**Hand-over after the visit: portable double sink for child care**

The customer supplies nurseries and day-care rooms that have no plumbing. They want a rolling handwash cabinet where two small children wash side by side in warm water, with its own fresh and waste water. One adult moves and services it. Expected volume is 500 a year.

**Room**
- Passes a 700 mm clear doorway and takes at most 1,100 mm of wall.
- Bowl rims no more than 650 mm above the floor.
- At most 55 kg dry, as two people lift it into a van.
- Indoors at 10 to 30 °C, splashed all day and wiped with disinfectant.

**Washing**
- Each bowl opening at least 250 x 180 mm, 110 mm deep.
- 10 L of usable water per fill. The waste side holds a whole fill plus 15%.
- Tanks are changed without tools.
- Ten children in a row, 20 seconds each, get warm water. It never leaves the tap above 49 °C, the child-care limit.
- One child's splashes should not reach the other.

**Power and water rules**
- One ordinary 120 V, 15 A outlet, with ground-fault protection.
- Wetted metal lead-free to NSF/ANSI 372.

**Rough use**
- An adult leans anywhere on the top with 500 N. Nothing breaks or tips.
- A child hangs on whatever separates the two places: 150 N sideways at its upper edge.
- Children must not reach anything hot or live. They will pull at doors and covers with 100 N.

**Price**
The dealer price only works if parts and labour stay under $950. The customer won't pay for tooling up front, so any tool has to earn its keep at 500 a year.

---

## What the numbers ask for

Ten washes of 20 s at 1.9 L/min take 6.3 L. Two taps open together need 3.8 L/min. Heating that flow from 10 to 38 °C takes 4,186 x 0.063 x 28 = 7.4 kW, and the outlet gives 1.8 kW at most.

The governing load is 500 N anywhere on the top, including its edges and corners. The floor carries both tanks full, 320 N; how far the plastic creeps under them is still to be worked out.

## Two tanks under a low rim

| Layout | Result at the brief's limits |
|---|---|
| Tanks stacked, each 220 high | Top at 112 + 440 = 552 mm; with the rim at 650 the bowl drains at about 520. Fails |
| Tanks in line, front to back | Fits with the plant beside them, but the rear tank comes out only after the front one. Loses on daily handling |
| Tanks beside the 900 mm cabinet | Even one behind the other, 900 + 260 = 1,160 mm of wall. Fails |
| **Side by side in front, pump and heater behind** | Frame 900 x 556 mm. Fits |

The tanks slide out forwards between low guides. The plant behind them is reached by taking off the back panel.

Waste runs by gravity, which saves a second pump. The levels above the room floor are: bowl drain 457 mm, elbow 411, tee 397, tank coupling 386. The waste neck stands on the centre line, so both drains are equally long. Each tank lets go by a thumb latch on its hose coupling.

## Warm water from a small outlet

A flow heater would need 7.4 kW, so we store heat: 4 L at 60 °C with a 1,440 W element. The store alone gives at most 4 x 50/28 = 7.1 L at 38 °C. Mixing inside the heater will reduce it: as drawn, both ports open at the top. Mixed right through, the store gives only 4 x 22/28 = 3.1 L before it falls to 38 °C, and 200 s of reheating at 1,380 W adds 2.4 L. The heater must have a tube that leads the cold water to its bottom.

A tempering valve set to 43 °C feeds the hot side of both faucets. Heating 4 L expands the water by about 65 mL. A 0.75 L accumulator charged to 1.5 bar holds 470 mL of air at the pump's 3 bar, so the pressure rises to 4.0 x 470/405 = 4.6 bar absolute, 3.6 bar gauge. The 7 bar relief valve therefore opens only on a fault, into a drip pot.

## One bar for frame and doors

| Frame | Mass of 12.8 m | Verdict |
|---|---|---|
| Steel tube 25 x 25 x 2 | 18.5 kg | Brings the sink to about 57 kg; panels need extra fixings |
| **Grooved aluminium profile, 25.4 square** | 8.7 kg | Holds panels in its own groove |

The profile has 2 mm walls, a 6.6 x 6 mm panel groove and a central port at M5 core size. A 2.1 mm slit opens the port into the groove, so the die needs only one core. One die serves sixteen different bars, 6.4 km a year for 500 sinks; whether that pays for it is still to be costed.

A joint is one M5 screw, let in through a 9 mm hole in the crossing bar and threaded into the port. Two steel corner plates brace the open front.

## An adult leaning on the top

The top is 12.7 mm plastic sheet with two large cut-outs, so two crossbars run under it, before and behind the bowls. Suppose one bar takes all 500 N at a screw hole 125 mm from its middle. The moment is 500 x 299.6 x 549.6/849.2 = 97 N·m. The drilled section there has a modulus of about 1,000 mm³, which gives 97 MPa against a yield of about 170.

Sag is the closer matter. A single bar loaded alone at mid-span sags 500 x 849³/(48 x 70,000 x 17,300) = 5.3 mm, and the front rail has only 3.4 mm above the doors' hole plugs. The top spreads the load to its neighbours; I estimate 3.1 mm, still to be tested. On the front edge no bar beyond the rail shares the load, which stands 112 mm from the first crossbar where the rail stands 85.3, so the rail alone would sag 5.3 x 112/85.3 = 7.0 mm. The doors must be made lower until they clear at least that; the lock may have to follow them down.

## Two doors, one lock

A centre post would stand in the waste tank's way, so the doors meet in the open. Both shut against the middle of the floor's front edge. A tab on the left door lies behind the right one, and the right door's cam turns up 12 mm behind the top rail. One lock therefore holds both.

## Materials and processes

| Pieces | Material | Process | What it asks of the shape |
|---|---|---|---|
| Posts, rails, crossbars, door bars | 6063-T6, anodised | Extrude, saw, drill, tap | Even walls, square ends |
| Floor ledges | 6063-T6 stock angle | Saw, drill, tumble | Holes in one leg |
| Corner plates (2 mm); castor plates, door tab, lock cam (4 mm) | Stainless 304 | Laser cut, tumble | Flat, no bends |
| Countertop, divider, floor, tank guides | HDPE, 12.7 mm | CNC router | Rounded inside corners; screws, as HDPE glues badly |
| Side, back and door panels | HDPE, 6 mm | CNC router | Room for heat growth |

HDPE stands water and disinfectant right through, where laminated board swells at a cut edge. It grows about 0.15 mm per metre and kelvin, so the side and door panels have 1.5 mm of room at the sides and top of their grooves.

## Bought parts

Basins, water cans, faucets, pump, accumulator, heater, valves, couplings, hoses, castors, hinges, lock and electrical box are bought. A drawing die or blow mould for 500 a year would break the price aim. The brass of faucets, valves and tees is ordered lead-free. The box contains the breaker, the ground-fault trip and a switched outlet each for pump and heater. An earth bar bonds faucets, basins, heater and box to the frame.

## Order of assembly

1. Join the crossbar, bottom rails and posts. The front and back rails' screws go in first, because the side rails' screws then cover them.
2. Add corner plates, castor plates, castors, ledges, floor and tank guides.
3. Slide the side panels down their grooves and screw the hinge leaves to the front posts.
4. Set in pump, heater and electrical box while the top is open, then close the frame with the top rails and crossbars.
5. Fit divider, basins and faucets to the countertop on the bench, then screw it down from below.
6. Connect the hoses, put in the tanks, hang the doors and screw on the back panel.

## Check against the brief

| Target | Verdict |
|---|---|
| 700 mm doorway, 1,100 mm wall | Met: about 630 and 974 mm with the brake pedals swung outwards |
| Rim 650 mm | Met: 588 mm |
| Bowl 250 x 180 x 110 mm | Met: 280 x 203 mm, 127 mm deep in the middle and about 121 at the corners |
| 10 L usable; waste 15% larger | Met once the 4 L heater has been filled at first use: 10.8 L from a 3 gal fill; waste 16.3 L against 12.5 L, both to the brim |
| Tanks without tools | Met: only the door key is needed. Whether one adult can lift out a full waste can, about 17 kg, and push the filled sink, 80 kg, is to be tried |
| Ten warm washes | **Missed** if the heater mixes fully: 6.3 L needed, 5.5 L given. With the inlet tube at most 7.1 L from the store, to be tested |
| 49 °C | Valve set to 43 °C; to be tested on each unit |
| 120 V, 15 A, ground fault | Ground-fault trip built in. Load **missed narrowly**: 1,500 W is 12.5 A, under the outlet's 15 A but over the 12 A usually allowed to one plug-in appliance. The heater's element must come down to 12 x 120 - 60 = 1,380 W, which reheats about 4% slower |
| Lead-free | Met by purchase specification for faucets, valves and tees; the order for the hoses must still ask it of their brass ends |
| Splashes | Divider 152 mm high; to be tested |
| 150 N on the divider | To be tested: 150 x 152/6.35 = 3.6 kN, or 0.6 kN a screw if all six share it; a child at the front end loads the first ones most |
| 500 N, strength | Met by the frame's bars at 97 MPa, or 97 x 112/85.3 = 127 MPa with the load on the front edge, against about 170; a joint's single M5 screw takes about 656 N, or 656/14.2 = 46 MPa; the plastic top is to be tested |
| 500 N, front rail against doors | **Missed** if the rail bears it alone, 7.0 mm against 3.4; to be tested with the lower doors |
| 500 N, tipping | Met: 36 N·m at the front edge against about 100 N·m from the empty sink |
| 500 N, castors | **Missed at a corner**: if an uneven floor lifts a neighbour, one castor takes half the filled sink's 80 kg and more than the load, as the top reaches 292 mm from the middle and the wheels may stand at 220: 40 + 51 x (292 + 220)/(2 x 220) = 99 kg. It is rated for 60. Castors for at least 125 kg each are needed; larger ones may raise the rim, which has 62 mm to spare, and swing out further, where the doorway leaves 35 mm a side |
| 100 N on doors and covers | Cam: 115 x 45.6/39 = 134 MPa for one child; two pulling at both doors would pass its yield of about 205. The cam must be 6 mm thick, for 2 x 134 x (4/6)² = 119 MPa. Plastic panels to be tested |
| Nothing hot or live in reach | Shut in by locked doors and fixed panels; to be tested with the 100 N pull |
| 10 to 30 °C, disinfectant | Side and door panels have room for 15 K of warming, top and back panel for at least 13 K; finishes to be tested |
| 55 kg | Estimated 47 kg; to be weighed |
| $950 | Not costed. Served by one die, routed sheet and bought basins and cans; parts, labour and the die's share must be priced before release |

Weak spots I accept, except for the waste tank's overflow:
- Neither tank has a level sensor. An adult must switch the pump off when the fresh tank is empty, and a waste tank not emptied at a refill overflows at its vent. That wets the floor and the mains parts, so a level sensor outside the waste tank must stop the pump before it is full.
- Most frame joints hang on one screw.
- The top's screws have 0.8 mm of play each way in round holes, which covers about 13 K of warming.
- The heater has no drain cock, so its 4 L ride along in the van: about 47 + 4 = 51 kg to lift, under the 55.

The model that follows doesn't have these changes yet. Castors, cam, heater element and inlet tube, level sensor and the doors' height hold up its release, and so does the costing.

design.py (build123d, millimetres) builds the pieces and their assembly, and ends with product, the parts list, where each made piece names the folder of its shop programs. Its other words: bodies: what moves as one, the first standing still; joins: how the copies of a body hold; joints: a tree, each at 0 in the pose drawn; stops: copies that meet at the end of a range; cables: drawn only; order: each copy with the way it comes from, and how far; show: about six seconds of the product at work; carries: the load of its use; yearly: how many are made in a year; spec: the ratings, loads, sizes and flows of such a product. Part 1 of 3:

FILE: design.py
"""Portable double handwashing sink for small children."""
from math import radians, tan

from build123d import *


# One extruded profile for frame and doors
BAR, BAR_R, WALL = 25.4, 1, 2
GROOVE, GROOVE_DEPTH = 6.6, 6  # panel groove
PORT, SLIT, TAP, TAP_DEPTH = 4.2, 2.1, 5, 14  # screw port for M5
ACCESS, CLEAR = 9, 5.5
HALF = BAR / 2
SEAT = HALF - GROOVE_DEPTH - WALL
RIGHT, GROOVED, LEFT, PLAIN = 0, 90, 180, 270  # a bar's faces, by their angle
PILOT_35, PILOT_39, PILOT_42, PILOT_48 = 2.8, 3, 3.3, 3.8
PILOT_DEPTH = 20  # tapping screws bite in the wall and in the port's boss
CLEAR_42, CLEAR_48 = 4.5, 5.2

# Frame
WIDTH, DEPTH, HEIGHT = 900, 556, 495
CASTOR_H, HEAVY_T = 70, 4  # castor plates, door tab and lock cam are of the heavy plate
BASE = CASTOR_H + HEAVY_T
UNDER = BASE + HEIGHT
LOW, HIGH = BASE + HALF, UNDER - HALF
POST_X, POST_Y, IN_X, IN_Y = WIDTH / 2 - HALF, DEPTH / 2 - HALF, WIDTH / 2 - BAR, DEPTH / 2 - BAR
FRONT, BACK = -DEPTH / 2, DEPTH / 2
PLATE_T, PLATE_LEG, PLATE_W, PLATE_R, PLATE_INSET, PLATE_HOLES = 2, 80, 21, 10, 1, (43, 68)
GUSSET_LEG, GUSSET_INSET, GUSSET_HOLES, STEM_INSET = 102, 4, (54, 90), 38  # castor plates
SIDES = (-1, 1)
CORNERS = [(-1, -1), (1, -1), (1, 1), (-1, 1)]

# Plastic sheet
THICK, PANEL_T, EDGE_R = 12.7, 6, 2
PANEL_PLAY = 1.5  # room in the grooves for tolerances and 15 K of warming
TOP_W, TOP_D, TOP_R = 927, 584, 12
DECK, FLOOR = UNDER + THICK, BASE + BAR + THICK
DIVIDER_H, DIVIDER_R = 152, 16
DIVIDER_SCREWS, DIVIDER_PILOT = (-230, -138, -46, 46, 138, 230), 28
TOP_SCREWS, TOP_PILOT = (-375, -125, 125, 375), 9
BACK_SCREWS, BACK_POST_SCREWS, BACK_HOLE = (-330, -110, 110, 330), (-210, -70, 70, 210), 6
BACK_FIXINGS = [(x, s * (HEIGHT / 2 - HALF)) for x in BACK_SCREWS for s in SIDES] + [(s * POST_X, z) for z in BACK_POST_SCREWS for s in SIDES]
FLOOR_SCREWS, FLOOR_SINK = [(0, -200), (0, 20), (-305, POST_Y), (305, POST_Y)], 4
FLOOR_GAP, STOP_W = 3, 120  # the floor keeps clear of posts and doors, but for the stop in the middle
LEDGE, LEDGE_T, LEDGE_L, LEDGE_X, LEDGE_PITCH = 25, 3, 200, 220, 140  # angles under the floor's front edge
LEDGE_SCREWS = [s * LEDGE_X + k * LEDGE_PITCH / 2 for s in SIDES for k in SIDES]

# Doors
DOOR_GAP, MID_GAP, HINGE_GAP, END_CAP = 4, 7, 7, 2.5
DOOR_W, DOOR_H = IN_X - HINGE_GAP - MID_GAP / 2, HEIGHT - 2 * BAR - 2 * DOOR_GAP
DOOR_X, DOOR_Z = (MID_GAP + DOOR_W) / 2, BASE + HEIGHT / 2
STILE = DOOR_H - 2 * BAR
STILE_Z, STILE_X = DOOR_Z - STILE / 2, (MID_GAP / 2 + HALF, IN_X - HINGE_GAP - HALF)
HINGE_L, KNUCKLE, PIN, LEAF_T, HINGE_OUT, HINGE_PITCH = 76, 8, 4, 2.5, 3, 26
HINGE_X, HINGE_Y, HINGE_Z = IN_X - HINGE_GAP / 2, FRONT - HINGE_OUT, (BASE + 122, BASE + 356)
HINGE_SCREWS = [z + k * HINGE_PITCH for z in HINGE_Z for k in (-1, 0, 1)]
LOCK_X, LOCK_Z, LOCK_D, LOCK_FLATS, LOCK_L = 58, BASE + 424, 19, 16, 18
SPIGOT, SPIGOT_L, CAM_REACH, CAM_W, CAM_WASHER = 7, 3, 58, 22, 1.6
LOCK_Y = -POST_Y - PANEL_T / 2
TAB_Z, TAB_W, TAB_REACH, TAB_PITCH = BASE + 230, 19, 36, 32

# Basins and faucets
BASIN_X, BASIN_Y, BASIN_T = 213, -47, 1
BOWL_W, BOWL_D, BOWL_H, BOWL_R, BOWL_DRAFT, LIP_R = 280, 203, 127, 14, 1, 3
RIM_W, RIM_D, RIM_H, RIM_R, BEVEL = 330, 260, 6, 3, 25
BOTTOM_R, DISH_FALL, RECESS_D, RECESS_H, DRAIN_D = 10, 2, 73, 3.5, 51
STUDS = [(x * 90, y * (BOWL_D / 2 + 10)) for x, y in CORNERS]
STUD_HOLE, STUD_L, FLANGE_GASKET, FAUCET_GASKET, SQUEEZED = 5, 27, 1.5, 2, 0.8  # gaskets are fitted at 80% of their thickness
CROSS_Y = [BASIN_Y + s * 133 for s in SIDES]  # bars under the top, before and behind the bowls
TOP_FIXINGS = [(x, s * POST_Y) for x in TOP_SCREWS for s in SIDES] + [(x, y) for x in TOP_SCREWS[1:3] for y in CROSS_Y]
DRAIN_Z = DECK + RIM_H - BOWL_H - RECESS_H
FAUCET_Y, FAUCET_Z = 121, DECK + SQUEEZED * FAUCET_GASKET
SHANKS, SHANK_L, SHANK_HOLE = 101.6, 50, 26  # 4 in centreset standard
REACH, PIVOT, DOME_R, LIFT, MIX = 100, 58, 23, 25, 45
SPOUT = [((26, 2), (-6, 36), 84), ((31, 21), (10, 50), 76), ((43, 38), (33, 61), 62), ((64, 52), (60, 72), 50), ((86, 58), (84, 78), 44),
         ((102, 59), (101, 78), 39), ((113, 59), (112, 74), 30), ((119, 59), (118, 66), 14)]  # sections: (forward, up) of underside and crown, width
LEVER = [(0, 9, 0, 24, 24), (-1, 22, 4, 22.5, 22.5), (-4, 34, 13, 20.5, 20), (-11, 45, 28, 17, 15.5), (-22, 53, 45, 14, 10.5),
         (-34, 59, 57, 12, 7), (-46, 63, 64, 11, 5), (-58, 67, 66, 11, 4), (-69, 71, 66, 10, 3.5), (-76, 74, 66, 6, 2)]  # sections: y, z, lean, half width, half depth

# Castors
WHEEL_D, WHEEL_W, TRAIL, PEDAL_AT, PEDAL_SWING = 50, 20, 20, (-40, 55), 12
CASTORS = [Vector(x * (WIDTH / 2 - STEM_INSET), y * (DEPTH / 2 - STEM_INSET)) for x, y in CORNERS]
CASTOR_TURN = (5, 35, 0, 0)

# Tanks, their guides and their quick couplings
TANK_L, TANK_H, TANK_R, TANK_EDGE, TANK_WALL, FRESH_W, WASTE_W = 300, 220, 25, 10, 2, 200, 260
HANDLE_D, HANDLE_SPAN, HANDLE_H = 24, 140, 52
NECK_INSET, NECK_D, NECK_BORE, NECK_H, CAP_PORT = 48, 60, 50, 22, 54
TANK_Y, FRESH_X, WASTE_X, TANK_OUT = -91, -285, WASTE_W / 2 - NECK_INSET, 360
SUCTION_X, NECK_Y, NECK_Z = FRESH_X - FRESH_W / 2 + NECK_INSET, TANK_Y - TANK_L / 2 + NECK_INSET, FLOOR + TANK_H
GUIDE_L, GUIDE_W, GUIDE_PITCH, GUIDE_PLAY = 200, 20, 120, 2
GUIDES = [place for x, width in ((FRESH_X, FRESH_W), (WASTE_X, WASTE_W)) for place in (
    *[Location((x + s * (width / 2 + GUIDE_PLAY + GUIDE_W / 2), TANK_Y), 90) for s in SIDES], Location((x, TANK_Y + TANK_L / 2 + GUIDE_W / 2)))]
GUIDE_SCREWS = [(place * Pos(s * GUIDE_PITCH / 2, 0)).position for place in GUIDES for s in SIDES]
FRESH_SPIGOT, WASTE_SPIGOT, SPIGOT_WALL, RING_CORD = 18, 24, 4, 2.5
MOUTH, LATCH_AT, RING_AT, SPIGOT_END, SOCKET_END = 22, 27, 42, 52, 60  # along a coupling, from the neck's axis
LATCH_T, LATCH_PRESS = 2, 2.5

# Pump, heater, hoses and wiring
PIPE, PIPE_PITCH, PIPE_GRIP, PIPE_L, BORE = 21, 1.814, 10, 14, 10  # 1/2-14 NPSM
HOSE_D, HOSE_BORE, HOSE_BEND = 12, 8, 35
DRAIN_HOSE, DRAIN_BORE, DRAIN_BEND, BARB, BARB_GRIP = 25, 19, 60, 19.6, 22  # the barbs stretch the hose by 3%
HEATER_X, HEATER_D, HEATER_H, HEATER_PORTS, FOOT_T = 50, 180, 230, 100, 6
PLANT_Y, VALVE_Z = FAUCET_Y + HEATER_PORTS / 2, FLOOR + HEATER_H + 15
FEED_H, COLD_H, HOT_H, TEE_H, TEE_ARM = 25, 55, 90, 18, 30
PUMP_X, PUMP_AXIS, PUMP_PORT, PUMP_CORD, FILTER_L, FILTER_H = -305, 50, 56, (0, 65, 95), 30, 40
VESSEL_D, VESSEL_H, VESSEL_PORT = 100, 170, 62  # the accumulator
FILTER_X, VESSEL_X = PUMP_X - PUMP_PORT - FILTER_L, PUMP_X + PUMP_PORT + VESSEL_PORT
PUMP_FEET, VESSEL_FEET = [(x * 48, 30 + y * 25) for x, y in CORNERS], [(s * 30, 62) for s in SIDES]
HEATER_FEET = [(x * 74, y * 74) for x, y in CORNERS]
RELIEF_OUT, RELIEF_H, AIR_GAP, CORD_H = 40, 190, 30, 150
POT_D, POT_H, POT_SINK = 120, 100, 5  # under the relief valve, in a seat of the floor
POT_AT, POT_SEAT = (HEATER_X + HEATER_D / 2 + 10 + POT_D / 2, PLANT_Y), POT_D + 1
ELBOW_DROP, BARB_END, FALL, TEE_Y = 46, 50, 14, 40
BOX_Y, BOX_Z, BOX_W, BOX_T, BOX_SCREWS, GLAND_Z = -110, BASE + 295, 120, 55, (-45, 45), -35
BOX_X, SOCKETS = POST_X - PANEL_T / 2, [(28, -20), (28, 20)]
EARTH_X, EARTH_T, EARTH_SCREWS, EARTH_WAYS = 230, 6, (-35, 35), (-20, -12, -4, 4, 12, 20)
PLUG_AT, PLUG_L, LUG_T, TOOTHED_T, NUT_M4, FAUCET_NUT = (250, 420, 12), 28, 1, 0.6, 3.2, 8
BASIN_EARTHS = [Vector(s * (BASIN_X - STUDS[2][0]), BASIN_Y + STUDS[2][1], UNDER - PLATE_T) for s in SIDES]  # lugs and tags lie between two nuts
FAUCET_TAGS = [Vector(s * BASIN_X - SHANKS / 2, FAUCET_Y, UNDER - FAUCET_NUT) for s in SIDES]

# Bars: length, tapped ends, screw seats (face, place), pilot holes (face, place, diameter)
ENDS = (HALF, HEIGHT - HALF)


def from_ends(length, distances):
    return [z for d in distances for z in (d - BAR, length - d + BAR)]


def post(outer, front):
    pilots = [(LEFT - outer, z - BASE, PILOT_35) for z in HINGE_SCREWS] + [(PLAIN, z, PILOT_48) for z in PLATE_HOLES]
    return HEIGHT, False, [(face, z) for face in (PLAIN, outer) for z in ENDS], pilots if front else [(PLAIN, HEIGHT / 2 + z, PILOT_42) for z in BACK_POST_SCREWS]


TOP_SEATS = [(PLAIN, IN_X + x) for x in TOP_SCREWS]
GUSSET_PILOTS = [(RIGHT, z, PILOT_48) for z in from_ends(2 * IN_X, GUSSET_HOLES)]
LEFT_POST, RIGHT_POST, BACK_POST = post(LEFT, True), post(RIGHT, True), post(LEFT, False)
TOP_FRONT_RAIL = 2 * IN_X, True, TOP_SEATS, []
TOP_BACK_RAIL = 2 * IN_X, True, TOP_SEATS, [(RIGHT, IN_X + x, PILOT_42) for x in BACK_SCREWS] + [(LEFT, IN_X + EARTH_X + x, PILOT_48) for x in EARTH_SCREWS]
BOTTOM_FRONT_RAIL = 2 * IN_X, True, [(PLAIN, IN_X)], GUSSET_PILOTS + [(PLAIN, z, PILOT_48) for z in from_ends(2 * IN_X, PLATE_HOLES)] + [(GROOVED, IN_X + x, PILOT_48) for x in LEDGE_SCREWS]
BOTTOM_BACK_RAIL = 2 * IN_X, True, [(PLAIN, IN_X)], GUSSET_PILOTS + [(PLAIN, IN_X + x, PILOT_42) for x in BACK_SCREWS] + [(LEFT, IN_X + x, PILOT_42) for x, _ in FLOOR_SCREWS[2:]]
TOP_LEFT_RAIL, TOP_RIGHT_RAIL = [(2 * IN_Y, True, [(outer, IN_Y + y) for y in CROSS_Y], []) for outer in (LEFT, RIGHT)]
TOP_CROSSBAR = 2 * IN_X, True, TOP_SEATS[1:3], []
BOTTOM_SIDE_RAIL = 2 * IN_Y, True, [], [(PLAIN, z, PILOT_48) for z in from_ends(2 * IN_Y, GUSSET_HOLES)]
CROSSBAR = 2 * IN_Y, True, [], [(PLAIN, IN_Y + y, PILOT_42) for _, y in FLOOR_SCREWS[:2]]
DOOR_RAIL = DOOR_W - 2 * END_CAP, False, [(PLAIN, z - END_CAP) for z in (HALF, DOOR_W - HALF)], []
HINGE_STILE = STILE, True, [], [(PLAIN, z - STILE_Z, PILOT_35) for z in HINGE_SCREWS]
LOCK_STILE = STILE, True, [], []
TAB_STILE = STILE, True, [], [(RIGHT, TAB_Z - STILE_Z + s * TAB_PITCH / 2, PILOT_48) for s in SIDES]

# Hoses: the corners of each centre line
SHANK_END, BARB_Z, CAP_Z = FAUCET_Z - SHANK_L, DRAIN_Z - ELBOW_DROP, NECK_Z + CAP_PORT
COLD_Z, HOT_Z, HOT_Y, TEE_Z = VALVE_Z + COLD_H + TEE_H, VALVE_Z + HOT_H + TEE_H, FAUCET_Y + HEATER_PORTS, BARB_Z - FALL
PUMP_Z, RISER_X, LOOP_Y, CHECK_L = FLOOR + PUMP_AXIS, -68, 220, 50
CHECK_Y, BARB_ROOT, STRAIGHT = NECK_Y + SOCKET_END + PIPE_L, BARB_END - BARB_GRIP, BARB_GRIP + 12
SUPPLY = {
    "Suction hose": [(SUCTION_X, CHECK_Y + CHECK_L, CAP_Z), (SUCTION_X, 0, CAP_Z), (FILTER_X, LOOP_Y, CAP_Z), (FILTER_X, LOOP_Y, PUMP_Z), (FILTER_X, FAUCET_Y + FILTER_H, PUMP_Z)],
    "Pressure hose": [(VESSEL_X + VESSEL_PORT, FAUCET_Y, PUMP_Z), (RISER_X, FAUCET_Y, PUMP_Z), (RISER_X, FAUCET_Y, VALVE_Z + FEED_H), (HEATER_X - TEE_ARM, FAUCET_Y, VALVE_Z + FEED_H)]}
DRAINS = {}
for side, hand in zip(SIDES, ("Left", "Right")):
    cold, hot, arm = side * BASIN_X + SHANKS / 2, side * BASIN_X - SHANKS / 2, HEATER_X + side * TEE_ARM
    SUPPLY[f"{hand} cold hose"] = [(arm, FAUCET_Y, COLD_Z), (cold, FAUCET_Y, COLD_Z), (cold, FAUCET_Y, SHANK_END)]
    SUPPLY[f"{hand} hot hose"] = [(arm, HOT_Y, HOT_Z), (hot, HOT_Y, HOT_Z), (hot, FAUCET_Y, HOT_Z), (hot, FAUCET_Y, SHANK_END)]
    elbow, slant = Vector(side * BASIN_X, BASIN_Y, BARB_Z), Vector(0, 1).rotate(Axis.Z, side * 45)  # the drains run behind the tanks' handles
    DRAINS[f"{hand} drain hose"] = [elbow + slant * BARB_ROOT, elbow + slant * (BARB_ROOT + STRAIGHT), (side * (BASIN_X + BASIN_Y - TEE_Y), TEE_Y, TEE_Z), (side * BARB_ROOT, TEE_Y, TEE_Z)]
DRAINS["Waste hose"] = [(0, TEE_Y - BARB_ROOT, TEE_Z), (0, TEE_Y - BARB_ROOT - STRAIGHT, TEE_Z), (0, NECK_Y + SOCKET_END + STRAIGHT, CAP_Z), (0, NECK_Y + SOCKET_END, CAP_Z)]


def rod(start, end, d, mode=Mode.ADD):
    """A cylinder between two points of the part being built."""
    way = Vector(end) - Vector(start)
    add(Solid.make_cylinder(d / 2, way.length, Plane(start, z_dir=way)), mode=mode)


def bore(start, end, d):
    rod(start, end, d, Mode.SUBTRACT)


def turned(*outline):
    """A round part from its (radius, z) outline."""
    with BuildPart() as p:
        with BuildSketch(Plane.XZ):
            Polygon(*outline, align=None)
        revolve()
    return p.part


def hexagon(flats, height, hole):
    with BuildPart() as p:
        with BuildSketch():
            RegularPolygon(flats / 2, 6, major_radius=False)
            Circle(hole / 2, mode=Mode.SUBTRACT)
        extrude(amount=height)
    return p.part


def facing(at, way):
    """The place of a screw or fitting whose z points that way."""
    return Plane(at, z_dir=way).location


def lying(at, along, up):
    """The place of a bar or plate whose z points along, and whose y points up."""
    return Plane(at, x_dir=Vector(up).cross(Vector(along)), z_dir=along).location


# Frame and door bars

def profile():
    with BuildSketch() as s:
        RectangleRounded(BAR, BAR, BAR_R)
        RectangleRounded(BAR - 2 * WALL, BAR - 2 * WALL, 0.5, mode=Mode.SUBTRACT)
        with Locations((0, SEAT)):
            Rectangle(GROOVE + 2 * WALL, HALF - SEAT, align=(Align.CENTER, Align.MIN))
        Circle(PORT / 2 + WALL)
        Rectangle(PORT + 2 * WALL, SEAT, align=(Align.CENTER, Align.MIN))
        with Locations((0, HALF)):
            Rectangle(GROOVE, 2 * GROOVE_DEPTH, mode=Mode.SUBTRACT)
        Circle(PORT / 2, mode=Mode.SUBTRACT)
        Rectangle(SLIT, HALF, align=(Align.CENTER, Align.MIN), mode=Mode.SUBTRACT)
    return s.sketch


def on_face(face, z, depth=0):
    return Vector(HALF - depth, 0, z).rotate(Axis.Z, face)


def seat_depth(face):
    """A screw's head bears on the far wall, or under the groove's floor."""
    return HALF + SEAT if face == PLAIN else BAR - WALL


def bar(length, tapped, seats, pilots):
    with BuildPart() as p:
        extrude(profile(), length)
        for face, z in seats:
            bore(on_face(face, z), on_face(face, z, seat_depth(face)), ACCESS)
            bore(on_face(face, z), on_face(face, z, BAR), CLEAR)
        for face, z, d in pilots:
            bore(on_face(face, z), on_face(face, z, PILOT_DEPTH), d)
        if tapped:
            bore((0, 0, 0), (0, 0, TAP_DEPTH), TAP)
            bore((0, 0, length), (0, 0, length - TAP_DEPTH), TAP)
    return p.part


def make_left_post():
    return bar(*LEFT_POST)


def make_right_post():
    return bar(*RIGHT_POST)


def make_back_post():
    return bar(*BACK_POST)


def make_top_front_rail():
    return bar(*TOP_FRONT_RAIL)


def make_top_back_rail():
    return bar(*TOP_BACK_RAIL)


def make_bottom_front_rail():
    return bar(*BOTTOM_FRONT_RAIL)


def make_bottom_back_rail():
    return bar(*BOTTOM_BACK_RAIL)


def make_top_left_rail():
    return bar(*TOP_LEFT_RAIL)


def make_top_right_rail():
    return bar(*TOP_RIGHT_RAIL)


def make_top_crossbar():
    return bar(*TOP_CROSSBAR)


def make_bottom_side_rail():
    return bar(*BOTTOM_SIDE_RAIL)


def make_crossbar():
    return bar(*CROSSBAR)


def make_door_rail():
    return bar(*DOOR_RAIL)


def make_hinge_stile():
    return bar(*HINGE_STILE)


def make_lock_stile():
    return bar(*LOCK_STILE)


def make_tab_stile():
    return bar(*TAB_STILE)


def make_floor_ledge():
    with BuildPart() as p:
        with BuildSketch():
            Rectangle(LEDGE, LEDGE_T, align=Align.MIN)
            Rectangle(LEDGE_T, LEDGE, align=Align.MIN)
        extrude(amount=LEDGE_L / 2, both=True)
        for s in SIDES:
            bore((0, HALF, s * LEDGE_PITCH / 2), (LEDGE_T, HALF, s * LEDGE_PITCH / 2), CLEAR_48)
    return p.part


# Flat stainless pieces

def make_corner_plate():
    near, inner = PLATE_INSET, PLATE_INSET + PLATE_W
    with BuildPart() as p:
        with BuildSketch() as s:
            Polygon((near, near), (PLATE_LEG, near), (PLATE_LEG, inner), (inner, inner), (inner, PLATE_LEG), (near, PLATE_LEG), align=None)
            fillet(s.vertices().sort_by_distance((0, 0, 0))[1:], 2)
            fillet(s.vertices().sort_by_distance((0, 0, 0))[0], PLATE_R)
            with Locations([at for d in PLATE_HOLES for at in ((d, HALF), (HALF, d))]):
                Circle(CLEAR_48 / 2, mode=Mode.SUBTRACT)
        extrude(amount=PLATE_T)
    return p.part

def make_castor_plate():
    near, far = GUSSET_INSET, GUSSET_LEG
    with BuildPart() as p:
        with BuildSketch() as s:
            Polygon((near, near), (far, near), (far, BAR), (BAR, far), (near, far), align=None)
            fillet(s.vertices(), 6)
            with Locations([at for d in GUSSET_HOLES for at in ((d, HALF), (HALF, d))]):
                Circle(CLEAR_48 / 2, mode=Mode.SUBTRACT)
            with Locations((STEM_INSET, STEM_INSET)):
                Circle(10.5 / 2, mode=Mode.SUBTRACT)
        extrude(amount=HEAVY_T)
    return p.part


def make_door_tab():  # holds the left door behind the right one
    edge, high = 10, TAB_PITCH / 2 + 9
    with BuildPart() as p:
        with BuildSketch() as s:
            Rectangle(2 * edge, 2 * high)
            Rectangle(TAB_REACH, TAB_W, align=(Align.MIN, Align.CENTER))
            fillet(s.vertices(), 3)
            with GridLocations(0, TAB_PITCH, 1, 2):
                Circle(CLEAR_48 / 2, mode=Mode.SUBTRACT)
        extrude(amount=HEAVY_T)
    return p.part


def make_lock_cam():
    with BuildPart() as p:
        with BuildSketch():
            with Locations((0, (CAM_REACH - CAM_W / 2) / 2)):
                SlotOverall(CAM_REACH + CAM_W / 2, CAM_W, rotation=90)
            Rectangle(SPIGOT + 0.3, SPIGOT + 0.3, mode=Mode.SUBTRACT)
        extrude(amount=HEAVY_T)
    return p.part


# Routed plastic sheet

def make_countertop():
    with BuildPart() as p:
        with BuildSketch():
            RectangleRounded(TOP_W, TOP_D, TOP_R)
        extrude(amount=THICK)
        fillet(p.edges().group_by(Axis.Z)[-1], EDGE_R)
        with BuildSketch():  # cut-outs and holes
            with Locations([(s * BASIN_X, BASIN_Y) for s in SIDES]):
                RectangleRounded(BOWL_W + 8, BOWL_D + 8, BOWL_R + 4)
                with Locations(STUDS):
                    Circle(STUD_HOLE / 2)
            with Locations([(s * BASIN_X, FAUCET_Y) for s in SIDES]):
                with GridLocations(SHANKS, 0, 2, 1):
                    Circle(SHANK_HOLE / 2)
            with Locations([(0, y) for y in DIVIDER_SCREWS]):
                Circle(CLEAR_42 / 2)
        extrude(amount=THICK, mode=Mode.SUBTRACT)
        for at in TOP_FIXINGS:
            bore((*at, 0), (*at, TOP_PILOT), PILOT_39)
    return p.part


def make_divider():
    with BuildPart() as p:
        with BuildSketch() as s:
            Rectangle(TOP_D - 2 * EDGE_R, DIVIDER_H, align=(Align.CENTER, Align.MIN))
            fillet(s.vertices().group_by(Axis.Y)[-1], DIVIDER_R)
        extrude(amount=THICK)
        fillet([e for e in p.edges().filter_by(Plane.XY) if e.center().Y > 0], EDGE_R)
        for x in DIVIDER_SCREWS:
            bore((x, 0, THICK / 2), (x, DIVIDER_PILOT, THICK / 2), PILOT_42)
    return p.part


def make_floor():  # the middle of its front edge is the doors' stop
    wide, narrow, notch = POST_X - PANEL_T / 2 - PANEL_PLAY, IN_X - FLOOR_GAP, IN_Y - FLOOR_GAP
    with BuildPart() as p:
        with BuildSketch() as s:
            half = [(STOP_W / 2, -IN_Y), (STOP_W / 2 + 10, -notch), (wide, -notch), (wide, notch), (narrow, notch), (narrow, BACK - 1)]
            Polygon(*half, *[(-x, y) for x, y in half[::-1]], align=None)
            fillet([v for v in s.vertices() if abs(v.X) < wide - 1 and v.Y < IN_Y], 6)
            for at, feet in (((PUMP_X, PLANT_Y), PUMP_FEET), ((VESSEL_X, FAUCET_Y), VESSEL_FEET), ((HEATER_X, PLANT_Y), HEATER_FEET), ((0, 0), GUIDE_SCREWS)):
                with Locations(at), Locations(feet):
                    Circle(PILOT_42 / 2, mode=Mode.SUBTRACT)
        extrude(amount=THICK)
        with Locations([(x, y, THICK) for x, y in FLOOR_SCREWS]):
            CounterBoreHole(CLEAR / 2, 10 / 2, FLOOR_SINK)
        bore((*POT_AT, THICK), (*POT_AT, THICK - POT_SINK), POT_SEAT)
    return p.part


def make_tank_guide():  # its round ends lead the tank in
    with BuildPart() as p:
        with BuildSketch():
            SlotOverall(GUIDE_L, GUIDE_W)
            with GridLocations(GUIDE_PITCH, 0, 2, 1):
                Circle(CLEAR_42 / 2, mode=Mode.SUBTRACT)
        extrude(amount=THICK)
    return p.part


def panel(width, height, holes=()):
    """A panel that stands on the floor of its lower groove, with room to grow at the other edges."""
    with BuildPart() as p:
        with BuildSketch():
            with Locations((0, -PANEL_PLAY / 2)):
                Rectangle(width + 2 * (GROOVE_DEPTH - PANEL_PLAY), height + 2 * GROOVE_DEPTH - PANEL_PLAY)
            for x, y, d in holes:
                with Locations((x, y)):
                    Circle(d / 2, mode=Mode.SUBTRACT)
        extrude(amount=PANEL_T)
    return p.part


def make_left_panel():
    return panel(2 * IN_Y, HEIGHT - 2 * BAR)


def make_right_panel():
    return panel(2 * IN_Y, HEIGHT - 2 * BAR, [(BOX_Y, BOX_Z + GLAND_Z - DOOR_Z, 26), *[(BOX_Y + y, BOX_Z - DOOR_Z, 4.5) for y in BOX_SCREWS]])


def make_door_panel():
    return panel(DOOR_W - 2 * BAR, STILE)


def make_lock_panel():
    with BuildPart() as p:
        add(make_door_panel())
        with BuildSketch() as s:  # standard cam lock hole, 19 with flats 16 apart
            with Locations((LOCK_X - DOOR_X, LOCK_Z - DOOR_Z)):
                Circle(LOCK_D / 2 + 0.2)
                Rectangle(LOCK_FLATS + 0.3, 2 * LOCK_D, mode=Mode.INTERSECT)
            fillet(s.vertices(), 3.5)
        extrude(amount=PANEL_T, mode=Mode.SUBTRACT)
    return p.part


def make_back_panel():
    with BuildPart() as p:
        with BuildSketch():
            RectangleRounded(WIDTH - 4, HEIGHT - 4, 6)
            with Locations(BACK_FIXINGS):
                Circle(BACK_HOLE / 2, mode=Mode.SUBTRACT)
        extrude(amount=PANEL_T)
    return p.part


# Bought: basin, and tanks with their couplings

def basin_form(t):
    """All that lies under the basin's upper face (t = 0), or under its lower face (t = BASIN_T)."""
    top, slope, bottom = RIM_H - t, tan(radians(BEVEL)), RIM_H - BOWL_H - t
    inset, drop = (RIM_H - BASIN_T) / slope, 8
    shift = (t - BASIN_T) * tan(radians(BEVEL / 2))
    flat_w, flat_d = RIM_W - 2 * (inset + shift), RIM_D - 2 * (inset + shift)
    with BuildPart() as bowl:
        with BuildSketch(Plane.XY.offset(top)):
            RectangleRounded(BOWL_W + 2 * t, BOWL_D + 2 * t, BOWL_R + t)
        extrude(amount=-BOWL_H - RECESS_H, taper=BOWL_DRAFT)
        dish = turned((0, bottom), (RECESS_D / 4, bottom), (BOWL_W, bottom + BOWL_W * tan(radians(DISH_FALL))), (BOWL_W, RIM_H + 1), (0, RIM_H + 1))
        add(dish, mode=Mode.INTERSECT)
        fillet(bowl.faces().sort_by(Axis.Z)[1].outer_wire().edges(), BOTTOM_R + t)
        with Locations((0, 0, bottom - RECESS_H)):  # the strainer's flange lies under the bottom
            Cone(RECESS_D / 2 + t, RECESS_D / 2 + t + RECESS_H, 2 * RECESS_H, align=(Align.CENTER, Align.CENTER, Align.MIN))
    with BuildPart() as p:
        with BuildSketch(Plane.XY.offset(top)):
            Rectangle(flat_w, flat_d)
        with BuildSketch(Plane.XY.offset(top - drop)):
            Rectangle(flat_w + 2 * drop / slope, flat_d + 2 * drop / slope)
        loft()
        with Locations((0, 0, top - drop)):
            Box(2 * RIM_W, 2 * RIM_D, 2 * BOWL_H, align=(Align.CENTER, Align.CENTER, Align.MAX))
        add(bowl.part, mode=Mode.SUBTRACT)
        fillet(p.faces().sort_by(Axis.Z)[-1].inner_wires()[0].edges(), LIP_R - t)
    return p.part


def make_basin():
    upper, lower = basin_form(0), basin_form(BASIN_T)
    with BuildPart() as p:
        with BuildSketch():
            RectangleRounded(RIM_W, RIM_D, RIM_R)
            Circle(DRAIN_D / 2, mode=Mode.SUBTRACT)  # 2 in drain
        extrude(amount=2 * BOWL_H, both=True)
        add(upper, mode=Mode.INTERSECT)
        add(lower, mode=Mode.SUBTRACT)
    return p.part


def make_basin_stud():  # it comes welded under the rim, and its collar stands on the top
    return turned((0, RIM_H - BASIN_T), (4, RIM_H - BASIN_T), (4, 0), (2, 0), (2, -STUD_L), (0, -STUD_L))


def make_basin_clip():
    with BuildPart() as p:
        with BuildSketch():
            RectangleRounded(32, 14, 3)
            Circle(CLEAR_42 / 2, mode=Mode.SUBTRACT)
        extrude(amount=PLATE_T)
    return p.part


def tank_form(width, t):
    """A tank's outside (t = 0) or the room in it (t = TANK_WALL), with its hollow handle."""
    reach, top = HANDLE_SPAN / 2, TANK_H + HANDLE_H
    with BuildPart() as p:
        with Locations((0, 0, TANK_H / 2)):
            Box(width - 2 * t, TANK_L - 2 * t, TANK_H - 2 * t)
        fillet(p.edges().filter_by(Axis.Z), TANK_R - t)
        fillet(p.edges().filter_by(Plane.XY), TANK_EDGE - t)
        with BuildLine():
            FilletPolyline((0, -reach, TANK_H - 10), (0, -reach, top), (0, reach, top), (0, reach, TANK_H - 10), radius=HANDLE_D)
        with BuildSketch(Plane((0, -reach, TANK_H - 10))):
            Circle(HANDLE_D / 2 - t)
        sweep()
        fillet([w.edge() for w in p.faces().filter_by(Plane.XY).sort_by(Axis.Z)[-1].inner_wires()], 5 + t)
    return p.part


def neck_at(width):
    return NECK_INSET - width / 2, NECK_INSET - TANK_L / 2


def tank(width):
    outside, room, neck = tank_form(width, 0), tank_form(width, TANK_WALL), neck_at(width)
    with BuildPart() as p:
        add(outside)
        add(room, mode=Mode.SUBTRACT)
        rod((*neck, TANK_H), (*neck, TANK_H + NECK_H), NECK_D)
        bore((*neck, TANK_H - 10), (*neck, TANK_H + NECK_H), NECK_BORE)
    return p.part


def make_fresh_tank():
    return tank(FRESH_W)


def make_waste_tank():
    return tank(WASTE_W)


def cap(spigot, dip):
    """A vented cap with a swivel elbow, a coupling's spigot, and a tube that ends so far below the tank's top."""
    passage = spigot - 2 * SPIGOT_WALL
    with BuildPart() as nose:
        rod((0, 0, 0), (0, 0, SPIGOT_END), spigot)
        chamfer(nose.edges().sort_by(Axis.Z)[-1], 3, 2.2)  # leads the latch aside
        for at, width, root in ((LATCH_AT, LATCH_T + 0.6, spigot - 4.4), (RING_AT, 3.4, spigot - 3.8)):  # grooves for latch and O-ring
            with Locations((0, 0, at - width / 2)):
                add(ring(spigot + 1, root, width), mode=Mode.SUBTRACT)
    with BuildPart() as p:
        rod((0, 0, 6), (0, 0, NECK_H + 3), NECK_D + 7)
        bore((0, 0, 6), (0, 0, NECK_H), NECK_D)
        rod((0, 0, NECK_H), (0, 0, CAP_PORT + 15), 28)
        rod((0, 0, -dip), (0, 0, NECK_H), passage + 3)
        add(facing((0, 0, CAP_PORT), (0, 1, 0)) * nose.part)
        bore((0, 0, -dip), (0, 0, CAP_PORT + 9), passage + 0.5)
        bore((0, 0, CAP_PORT), (0, SPIGOT_END, CAP_PORT), passage)
        bore((0, -19, NECK_H), (0, -19, NECK_H + 3), 3)
    return p.part


def o_ring(spigot):
    with BuildPart() as p:
        Torus((spigot - SPIGOT_WALL + RING_CORD) / 2, RING_CORD / 2)
    return p.part


def coupling(spigot, tail, length):
    """The socket of a quick coupling, along z, with a slot for its latch."""
    with BuildPart() as p:
        with BuildSketch(Plane.XY.offset(MOUTH)):
            RectangleRounded(spigot + 14, spigot + 12, 3)
        extrude(amount=14)
        rod((0, 0, MOUTH), (0, 0, SOCKET_END), spigot + 8)
        rod((0, 0, SOCKET_END), (0, 0, SOCKET_END + length), tail)
        if tail == BARB:
            ridge((0, 0, SOCKET_END + length), (0, 0, 1))
        bore((0, 0, MOUTH), (0, 0, SPIGOT_END + 1), spigot + 0.2)
        bore((0, 0, MOUTH), (0, 0, SOCKET_END + length), spigot - 2 * SPIGOT_WALL)
        with Locations((0, 0, LATCH_AT)):
            Box(spigot + 7.2, 2 * spigot, LATCH_T + 0.2, mode=Mode.SUBTRACT)
    return p.part


def latch(spigot):
    """A sprung plate whose hole stands off centre, so that its lower edge lies in the spigot's groove until a thumb presses the pad."""
    pad = spigot / 2 + 6 + LATCH_PRESS
    with BuildPart() as p:
        with BuildSketch(Plane.XY.offset(LATCH_AT)):
            with Locations((0, pad + LATCH_T)):
                Rectangle(spigot + 7, pad + LATCH_T + spigot / 2 + 2, align=(Align.CENTER, Align.MAX))
            with Locations((0, LATCH_PRESS)):
                Circle(spigot / 2 + 0.6, mode=Mode.SUBTRACT)
        extrude(amount=LATCH_T / 2, both=True)
        with Locations((0, pad, LATCH_AT)):
            Box(spigot, LATCH_T, 16, align=(Align.CENTER, Align.MIN, Align.MIN))
    return p.part


# Bought: faucet

def make_faucet():
    with BuildPart() as p:
        for z, length, width in ((0, 163, 57), (7, 160, 54), (14, 154, 48), (20, 143, 37), (23, 126, 20)):  # deck plate
            with BuildSketch(Plane.XY.offset(z)):
                SlotOverall(length, width)
        loft()
        for z, across, deep in ((16, 64, 18), (24, 47, 22), (34, 36, 25), (44, 29, 26), (52, 25, 24.5)):  # body
            with BuildSketch(Plane.XY.offset(z)):
                Ellipse(across, deep)
        loft()
        for low, high, width in SPOUT:
            up = Vector(0, low[0] - high[0], high[1] - low[1])
            with BuildSketch(lying((0, -low[0], low[1]), Vector(1, 0, 0).cross(up), up)):
                Ellipse(width / 2, up.length)
                split(bisect_by=Plane.XZ, keep=Keep.BOTTOM)
        loft()
        rod((0, -REACH, 64), (0, -REACH, 46), 24)  # aerator, 15/16-27
        bore((0, -REACH, 46), (0, -REACH, 49), 18)
        with Locations((0, 0, PIVOT)):
            Sphere(DOME_R)
        bore((0, 0, PIVOT - 10), (0, 0, PIVOT + DOME_R), 24.2)
        for s in SIDES:  # shanks, 1/2-14 NPSM on 4 in centres
            rod((s * SHANKS / 2, 0, 0), (s * SHANKS / 2, 0, -SHANK_L), PIPE)
            bore((s * SHANKS / 2, 0, 0), (s * SHANKS / 2, 0, -SHANK_L), BORE)
    return p.part


def make_cartridge():  # the part that turns, with a window for the lever's arm
    with BuildPart() as p:
        rod((0, 0, -10), (0, 0, 14), 24)
        with BuildSketch(Plane.YZ):
            with BuildLine():
                Polyline((-4.1, -6), (-4.1, 14), (11.1, 14), (4.1, -1), (4.1, -6), close=True)
            make_face()
        extrude(amount=4.1, both=True, mode=Mode.SUBTRACT)
        rod((-5, 0, 0), (5, 0, 0), 3)
    return p.part


def make_lever():
    with BuildPart() as p:
        for y, z, lean, across, deep in LEVER:
            with BuildSketch(Plane((0, y, z)).rotated((lean, 0, 0))):
                Ellipse(across, deep)
                split(bisect_by=Plane.YZ, keep=Keep.BOTTOM)
        loft()
        mirror(about=Plane.YZ)
        Sphere(DOME_R + 0.4, mode=Mode.SUBTRACT)
        bore((0, -30, 33), (0, -22, 33), 6)  # set screw's plug
        with BuildSketch(Plane.YZ):  # the cartridge's arm
            Circle(4)
            Rectangle(8, DOME_R + 2, align=(Align.CENTER, Align.MIN))
            Circle(3.1 / 2, mode=Mode.SUBTRACT)
        extrude(amount=4, both=True)
    return p.part


# Bought: castor, on the floor under its swivel axis

def make_castor_stem():
    with BuildPart() as p:
        add(turned((0, 56), (8, 56), (8, 58), (5, 58), (5, 64), (18, 64), (18, 66), (5, 66), (5, CASTOR_H + 20), (0, CASTOR_H + 20)))
        with BuildSketch(Plane.XY.offset(CASTOR_H)):  # a spanner holds it here
            RegularPolygon(24 / 2, 6, major_radius=False)
        extrude(amount=-4)
    return p.part


def make_castor_fork():
    axle, inside = (-TRAIL, WHEEL_D / 2), WHEEL_W / 2 + 2
    with BuildPart() as p:
        with BuildSketch(Plane.YZ) as s:
            Polygon((17, 60), (-46, 60), (-50, 46), (-33, 42), (-29, 17), (-11, 17), (15, 46), align=None)
            fillet(s.vertices().group_by(Axis.Y)[0], 7)
        extrude(amount=inside + 2, both=True)
        with Locations((0, -35, 0)):
            Box(2 * inside, 120, 2 * 58, mode=Mode.SUBTRACT)
        with Locations((0, -45, 60)):
            Box(2 * inside, 24, 10, mode=Mode.SUBTRACT)
        rod((0, 0, 58.1), (0, 0, 64), 38)
        bore((0, 0, 50), (0, 0, 64), 10.2)
        bore((0, 0, 50), (0, 0, 58.1), 18)
        for (y, z), d in ((axle, 6), (PEDAL_AT, 4)):
            rod((-inside - 2, y, z), (inside + 2, y, z), d)
            for s in SIDES:
                rod((s * (inside + 2), y, z), (s * (inside + 2 + d / 2), y, z), d + 4)
    return p.part


def make_castor_wheel():
    with BuildPart() as p:
        Cylinder(WHEEL_D / 2, WHEEL_W)
        fillet(p.edges().filter_by(GeomType.CIRCLE), 4)
        for s in SIDES:
            bore((0, 0, s * WHEEL_W / 2), (0, 0, s * (WHEEL_W / 2 - 2)), WHEEL_D - 14)
        Cylinder(6, WHEEL_W + 3.6)
        Hole(6.1 / 2)
    return p.part


def make_castor_pedal():
    with BuildPart() as p:
        with BuildSketch(Plane.YZ):
            Circle(5)
            Polygon((0, 5), (-8, 5), (-34, -8), (-33, -10), (-8, 2), (-3, -12), (1, -12), align=None)
            Circle(4.1 / 2, mode=Mode.SUBTRACT)
        extrude(amount=WHEEL_W / 2 + 1.8, both=True)
    return p.part


# Bought: hinge, lock and fasteners

def leaf(side, knuckles):
    """Half a five-knuckle hinge; the leaf lies to that side of the pin."""
    step, face = HINGE_L / 5, side * (HINGE_GAP / 2 - LEAF_T)
    with BuildPart() as p:
        with Locations((face + side * LEAF_T / 2, 0, 0)):
            Box(LEAF_T, HINGE_OUT + 22, HINGE_L, align=(Align.CENTER, Align.MIN, Align.CENTER))
        Cylinder(KNUCKLE / 2 + 0.2, HINGE_L, mode=Mode.SUBTRACT)
        for k in knuckles:
            with Locations((0, 0, k * step)):
                Cylinder(KNUCKLE / 2, step - (0.2 if side < 0 else 0))
                with Locations((face + side * LEAF_T / 2, 0, 0)):
                    Box(LEAF_T, 6, step - 0.2, align=(Align.CENTER, Align.MIN, Align.CENTER))
        Hole(PIN / 2 + (0.1 if side < 0 else -0.02))
        with Locations([facing((face, HINGE_OUT + HALF, k * HINGE_PITCH), (-side, 0, 0)) for k in (-1, 0, 1)]):
            CounterSinkHole(3.8 / 2, 7.3 / 2, counter_sink_angle=90)
    return p.part


def make_post_leaf():
    return leaf(1, (-2, 0, 2))


def make_door_leaf():
    return leaf(-1, (-1, 1))


def make_hinge_pin():
    return turned((0, -HINGE_L), (PIN / 2, -HINGE_L), (PIN / 2, 0), (2.8, 0), (2.8, 2), (1.5, 3), (0, 3))


def make_hinge_screw():
    return turned((0, 0), (3.65, 0), (1.75, -1.9), (1.75, -13.5), (0.4, -16), (0, -16))


def make_lock():
    with BuildPart() as p:
        with BuildSketch():
            Circle(LOCK_D / 2)
            Rectangle(LOCK_FLATS, LOCK_D, mode=Mode.INTERSECT)
        extrude(amount=-LOCK_L + 0.2)
        Cone(11, 9.5, 2.5, align=(Align.CENTER, Align.CENTER, Align.MIN))
        Hole(13.1 / 2)
        bore((0, 0, 0.5), (0, 0, 3), 15.2)
    return p.part


def make_lock_plug():
    with BuildPart() as p:
        rod((0, 0, -LOCK_L), (0, 0, 0.5), 13)
        rod((0, 0, 0.5), (0, 0, 2.5), 15)
        with Locations((0, 0, -LOCK_L - SPIGOT_L / 2)):
            Box(SPIGOT, SPIGOT, SPIGOT_L)
        Box(2, 8, 8, mode=Mode.SUBTRACT)
        bore((0, 0, -LOCK_L - SPIGOT_L), (0, 0, -LOCK_L + 8), 4)
    return p.part


def make_key():
    with BuildPart() as p:
        with BuildSketch(Plane.YZ):
            with Locations((0, 15)):
                Circle(9)
                Circle(2, mode=Mode.SUBTRACT)
            with Locations((0, 2)):
                Rectangle(8, 12)
        extrude(amount=1, both=True)
    return p.part


def make_hole_plug():
    return turned((0, 0.6), (4.8, 0.6), (4.8, 0), (ACCESS / 2, 0), (ACCESS / 2, -WALL), (4.9, -WALL), (4.2, -4), (3.5, -4), (3.5, -0.4), (0, -0.4))


def make_end_cap():
    inside = BAR - 2 * WALL + 0.06
    with BuildPart() as p:
        with BuildSketch():
            RectangleRounded(BAR, BAR, BAR_R)
        extrude(amount=-END_CAP)
        with BuildSketch():
            RectangleRounded(inside, inside, 1)
            Rectangle(inside - 3, inside - 3, mode=Mode.SUBTRACT)
            Rectangle(GROOVE + 2 * WALL + 1, HALF, align=(Align.CENTER, Align.MIN), mode=Mode.SUBTRACT)
        extrude(amount=5)
    return p.part

def pan_screw(d, length):
    with BuildPart() as p:
        add(turned((0, 0.83 * d), (0.63 * d, 0.83 * d), (0.95 * d, 0.48 * d), (0.95 * d, 0), (d / 2, 0), (d / 2, 0.8 * d - length), (0.1 * d, -length), (0, -length)))
        with Locations((0, 0, 0.83 * d)):
            Box(d, d / 5, d, mode=Mode.SUBTRACT)
            Box(d / 5, d, d, mode=Mode.SUBTRACT)
    return p.part


def socket_screw(d, length, head_d, head_h):
    with BuildPart() as p:
        rod((0, 0, -length), (0, 0, 0), d)
        rod((0, 0, 0), (0, 0, head_h), head_d)
        with BuildSketch(Plane.XY.offset(head_h)):
            RegularPolygon(0.4 * d, 6, major_radius=False)
        extrude(amount=-head_h / 2, mode=Mode.SUBTRACT)
    return p.part


def make_cam_screw():  # its flange spans the cam's square hole
    with BuildPart() as p:
        add(socket_screw(4, 12, 7.6, 2.2))
        chamfer(p.faces().sort_by(Axis.Z)[-1].outer_wire().edges(), 1.2)
        rod((0, 0, 0), (0, 0, 0.8), 9.4)
    return p.part


def lock_nut(flats, height, d, collar):
    with BuildPart() as p:
        add(hexagon(flats, height, d))
        with Locations((0, 0, height)):
            add(ring(0.94 * flats, d, collar))
    return p.part


def ring(outside, inside, height):
    return turned((inside / 2, 0), (outside / 2, 0), (outside / 2, height), (inside / 2, height))


# Bought: plumbing and wiring

def make_rim_seal():
    with BuildPart() as p:
        with BuildSketch():
            RectangleRounded(BOWL_W + 28, BOWL_D + 36, 14)
            RectangleRounded(BOWL_W + 20, BOWL_D + 29, 10, mode=Mode.SUBTRACT)
        extrude(amount=RIM_H - BASIN_T + 0.7)  # laid high, and pressed flat by the rim
    return p.part


def make_faucet_gasket():
    with BuildPart() as p:
        with BuildSketch():
            SlotOverall(161, 55)
            with GridLocations(SHANKS, 0, 2, 1):
                Circle(SHANK_HOLE / 2, mode=Mode.SUBTRACT)
        extrude(amount=FAUCET_GASKET)
    return p.part


def ridge(tip, way):
    """The barb at the tip of a hose spigot that points that way."""
    add(Solid.make_cone(BARB / 2 + 0.4, BARB / 2 - 0.7, 6, Plane(Vector(tip) - 6 * Vector(way), z_dir=way)))


def make_strainer():
    seat = SQUEEZED * FLANGE_GASKET
    with BuildPart() as p:
        add(turned((0, -4), (21, -4), (22.5, seat + 1.5), (33, seat + 1.5), (35, seat), (24, seat), (24, -26), (21, -26), (21, -5.5), (0, -5.5)))
        with Locations((0, 0, -4)), PolarLocations(13, 6):
            Hole(4.5)
    return p.part


def make_drain_elbow():
    with BuildPart() as p:
        add(turned((0, -ELBOW_DROP - 12), (14, -ELBOW_DROP - 12), (14, -40), (27, -29), (27, -15), (24, -15), (24, -26), (21, -26), (21, -28), (11, -38), (11, -ELBOW_DROP - 7.5), (0, -ELBOW_DROP - 7.5)))
        rod((11, 0, -ELBOW_DROP), (BARB_END, 0, -ELBOW_DROP), BARB)
        ridge((BARB_END, 0, -ELBOW_DROP), (1, 0, 0))
        bore((0, 0, -ELBOW_DROP), (BARB_END, 0, -ELBOW_DROP), BARB - 3.5)
    return p.part


def make_drain_tee():
    with BuildPart() as p:
        for way in ((1, 0, 0), (-1, 0, 0), (0, -1, 0)):
            ridge(BARB_END * Vector(way), way)
        for d, mode in ((BARB, Mode.ADD), (BARB - 3.5, Mode.SUBTRACT)):
            rod((-BARB_END, 0, 0), (BARB_END, 0, 0), d, mode)
            rod((0, 0, 0), (0, -BARB_END, 0), d, mode)
    return p.part


def hose(corners, outside, inside, bend):
    with BuildPart() as p:
        with BuildLine() as line:
            FilletPolyline(*corners, radius=bend)
        with BuildSketch(Plane(corners[0], z_dir=Vector(corners[1]) - Vector(corners[0]))):
            Circle(outside / 2)
            Circle(inside / 2, mode=Mode.SUBTRACT)
        sweep(path=line.wire())
    return p.part


def drain_hose(name):
    return hose(DRAINS[name], DRAIN_HOSE, DRAIN_BORE, DRAIN_BEND)


def hose_ends(corners):
    return [(Vector(a), (Vector(b) - Vector(a)).normalized()) for a, b in (corners[:2], corners[:-3:-1])]


def supply_hose(name):
    """A braided hose with a crimped swivel nut at each end."""
    tube = hose(SUPPLY[name], HOSE_D, HOSE_BORE, HOSE_BEND)
    nut = turned((PIPE / 2, -PIPE_GRIP), (12.5, -PIPE_GRIP), (12.5, 4), (7.5, 4), (7.5, 20), (HOSE_BORE / 2 + 1, 20), (HOSE_BORE / 2 + 1, 0), (PIPE / 2, 0))
    with BuildPart() as p:
        add(tube)
        with Locations([facing(*end) for end in hose_ends(SUPPLY[name])]):
            add(nut)
    return p.part


def make_hose_clamp():
    with BuildPart() as p:
        Cylinder(DRAIN_HOSE / 2 + 0.6, 9)
        rod((DRAIN_HOSE / 2 + 3, -9, 0), (DRAIN_HOSE / 2 + 3, 9, 0), 7)
        Hole(DRAIN_HOSE / 2 - 0.45)
    return p.part


def make_check_valve():
    return turned((PIPE / 2, -PIPE_GRIP), (14, -PIPE_GRIP), (14, CHECK_L - PIPE_L), (PIPE / 2, CHECK_L - PIPE_L), (PIPE / 2, CHECK_L), (BORE / 2, CHECK_L), (BORE / 2, 0), (PIPE / 2, 0))


def make_filter():
    with BuildPart() as p:
        rod((0, 0, -38), (0, 0, FILTER_H - 16), 38)
        rod((0, 0, 0), (0, 0, FILTER_H), PIPE)
        rod((0, 0, 0), (FILTER_L + PIPE_GRIP, 0, 0), 27)
        bore((FILTER_L, 0, 0), (FILTER_L + PIPE_GRIP, 0, 0), PIPE)
        bore((0, 0, -34), (0, 0, 14), 30)
        bore((0, 0, 0), (0, 0, FILTER_H), BORE)
        bore((0, 0, 0), (FILTER_L, 0, 0), BORE)
    return p.part


def make_pump():
    ports = FAUCET_Y - PLANT_Y
    with BuildPart() as p:
        with BuildSketch():
            with Locations((0, 30)):
                RectangleRounded(112, 68, 8)
            with Locations(PUMP_FEET):
                Circle(CLEAR_42 / 2, mode=Mode.SUBTRACT)
        extrude(amount=FOOT_T)
        with Locations((0, 30, 12)):
            Box(40, 60, 14)
        rod((0, -20, PUMP_AXIS), (0, 85, PUMP_AXIS), 74)
        with BuildSketch(Plane.XZ.offset(20)):
            with Locations((0, PUMP_AXIS)):
                RectangleRounded(82, 82, 18)
        extrude(amount=56)
        rod((0, -76, PUMP_AXIS), (0, -94, PUMP_AXIS), 40)  # pressure switch
        rod(PUMP_CORD, Vector(PUMP_CORD) - (0, 0, 15), 26)
        bore(PUMP_CORD, Vector(PUMP_CORD) - (0, 0, 9), 16)
        rod((-PUMP_PORT, ports, PUMP_AXIS), (PUMP_PORT, ports, PUMP_AXIS), PIPE)
        bore((-PUMP_PORT, ports, PUMP_AXIS), (PUMP_PORT, ports, PUMP_AXIS), BORE)
    return p.part


def make_accumulator():
    with BuildPart() as p:
        rod((0, 0, 25), (0, 0, VESSEL_H), VESSEL_D)
        fillet(p.edges().sort_by(Axis.Z)[-1], 30)
        bore((0, 0, 30), (0, 0, VESSEL_H - 22), VESSEL_D - 10)
        rod((0, 0, VESSEL_H), (0, 0, VESSEL_H + 15), 9)  # air valve
        rod((0, 0, 0), (0, 0, 25), 50)
        with BuildSketch():
            with Locations((0, 23)):
                RectangleRounded(80, 98, 8)
            with Locations(VESSEL_FEET):
                Circle(CLEAR_42 / 2, mode=Mode.SUBTRACT)
        extrude(amount=FOOT_T)
        rod((-VESSEL_PORT - PIPE_GRIP, 0, PUMP_AXIS), (4 - VESSEL_D / 2, 0, PUMP_AXIS), 27)
        rod((VESSEL_D / 2 - 4, 0, PUMP_AXIS), (VESSEL_PORT, 0, PUMP_AXIS), PIPE)
        bore((-VESSEL_PORT - PIPE_GRIP, 0, PUMP_AXIS), (-VESSEL_PORT, 0, PUMP_AXIS), PIPE)
        bore((-VESSEL_PORT, 0, PUMP_AXIS), (VESSEL_PORT, 0, PUMP_AXIS), BORE)
    return p.part


def make_heater():
    with BuildPart() as p:
        rod((0, 0, 0), (0, 0, HEATER_H), HEATER_D)
        fillet(p.edges().sort_by(Axis.Z)[-1], 15)
        with BuildSketch():
            for turn in (45, 135):
                SlotOverall(2 * Vector(HEATER_FEET[0]).length + 20, 20, rotation=turn)
            with Locations(HEATER_FEET):
                Circle(CLEAR_42 / 2, mode=Mode.SUBTRACT)
        extrude(amount=FOOT_T)
        bore((0, 0, 30), (0, 0, HEATER_H - 20), HEATER_D - 12)
        for s in SIDES:  # ports, 1/2 in
            rod((0, s * HEATER_PORTS / 2, HEATER_H), (0, s * HEATER_PORTS / 2, VALVE_Z - FLOOR), PIPE)
            bore((0, s * HEATER_PORTS / 2, HEATER_H - 25), (0, s * HEATER_PORTS / 2, VALVE_Z - FLOOR), BORE)
        rod((HEATER_D / 2 - 4, 0, RELIEF_H), (HEATER_D / 2 + 15, 0, RELIEF_H), PIPE)
        bore((0, 0, RELIEF_H), (HEATER_D / 2 + 15, 0, RELIEF_H), BORE)
        rod(*[Vector(HEATER_D / 2 + out, 0, 110).rotate(Axis.Z, -30) for out in (-5, 8)], 32)  # thermostat knob
        rod((-HEATER_D / 2 + 5, 0, CORD_H), (-HEATER_D / 2 - 8, 0, CORD_H), 30)
        bore((-HEATER_D / 2 + 1, 0, CORD_H), (-HEATER_D / 2 - 8, 0, CORD_H), 16)
    return p.part


def make_relief_valve():
    outlet = (RELIEF_OUT, 0, POT_H - POT_SINK + AIR_GAP - RELIEF_H)
    with BuildPart() as p:
        rod((15 - PIPE_GRIP, 0, 0), (RELIEF_OUT + 25, 0, 0), 28)
        bore((15 - PIPE_GRIP, 0, 0), (15, 0, 0), PIPE)
        rod((RELIEF_OUT, 0, 0), outlet, 16)
        bore((RELIEF_OUT, 0, 0), outlet, 13)
    return p.part


def make_drip_pot():
    return turned((0, 0), (POT_D / 2, 0), (POT_D / 2, POT_H), (POT_D / 2 - 2, POT_H), (POT_D / 2 - 2, 2), (0, 2))
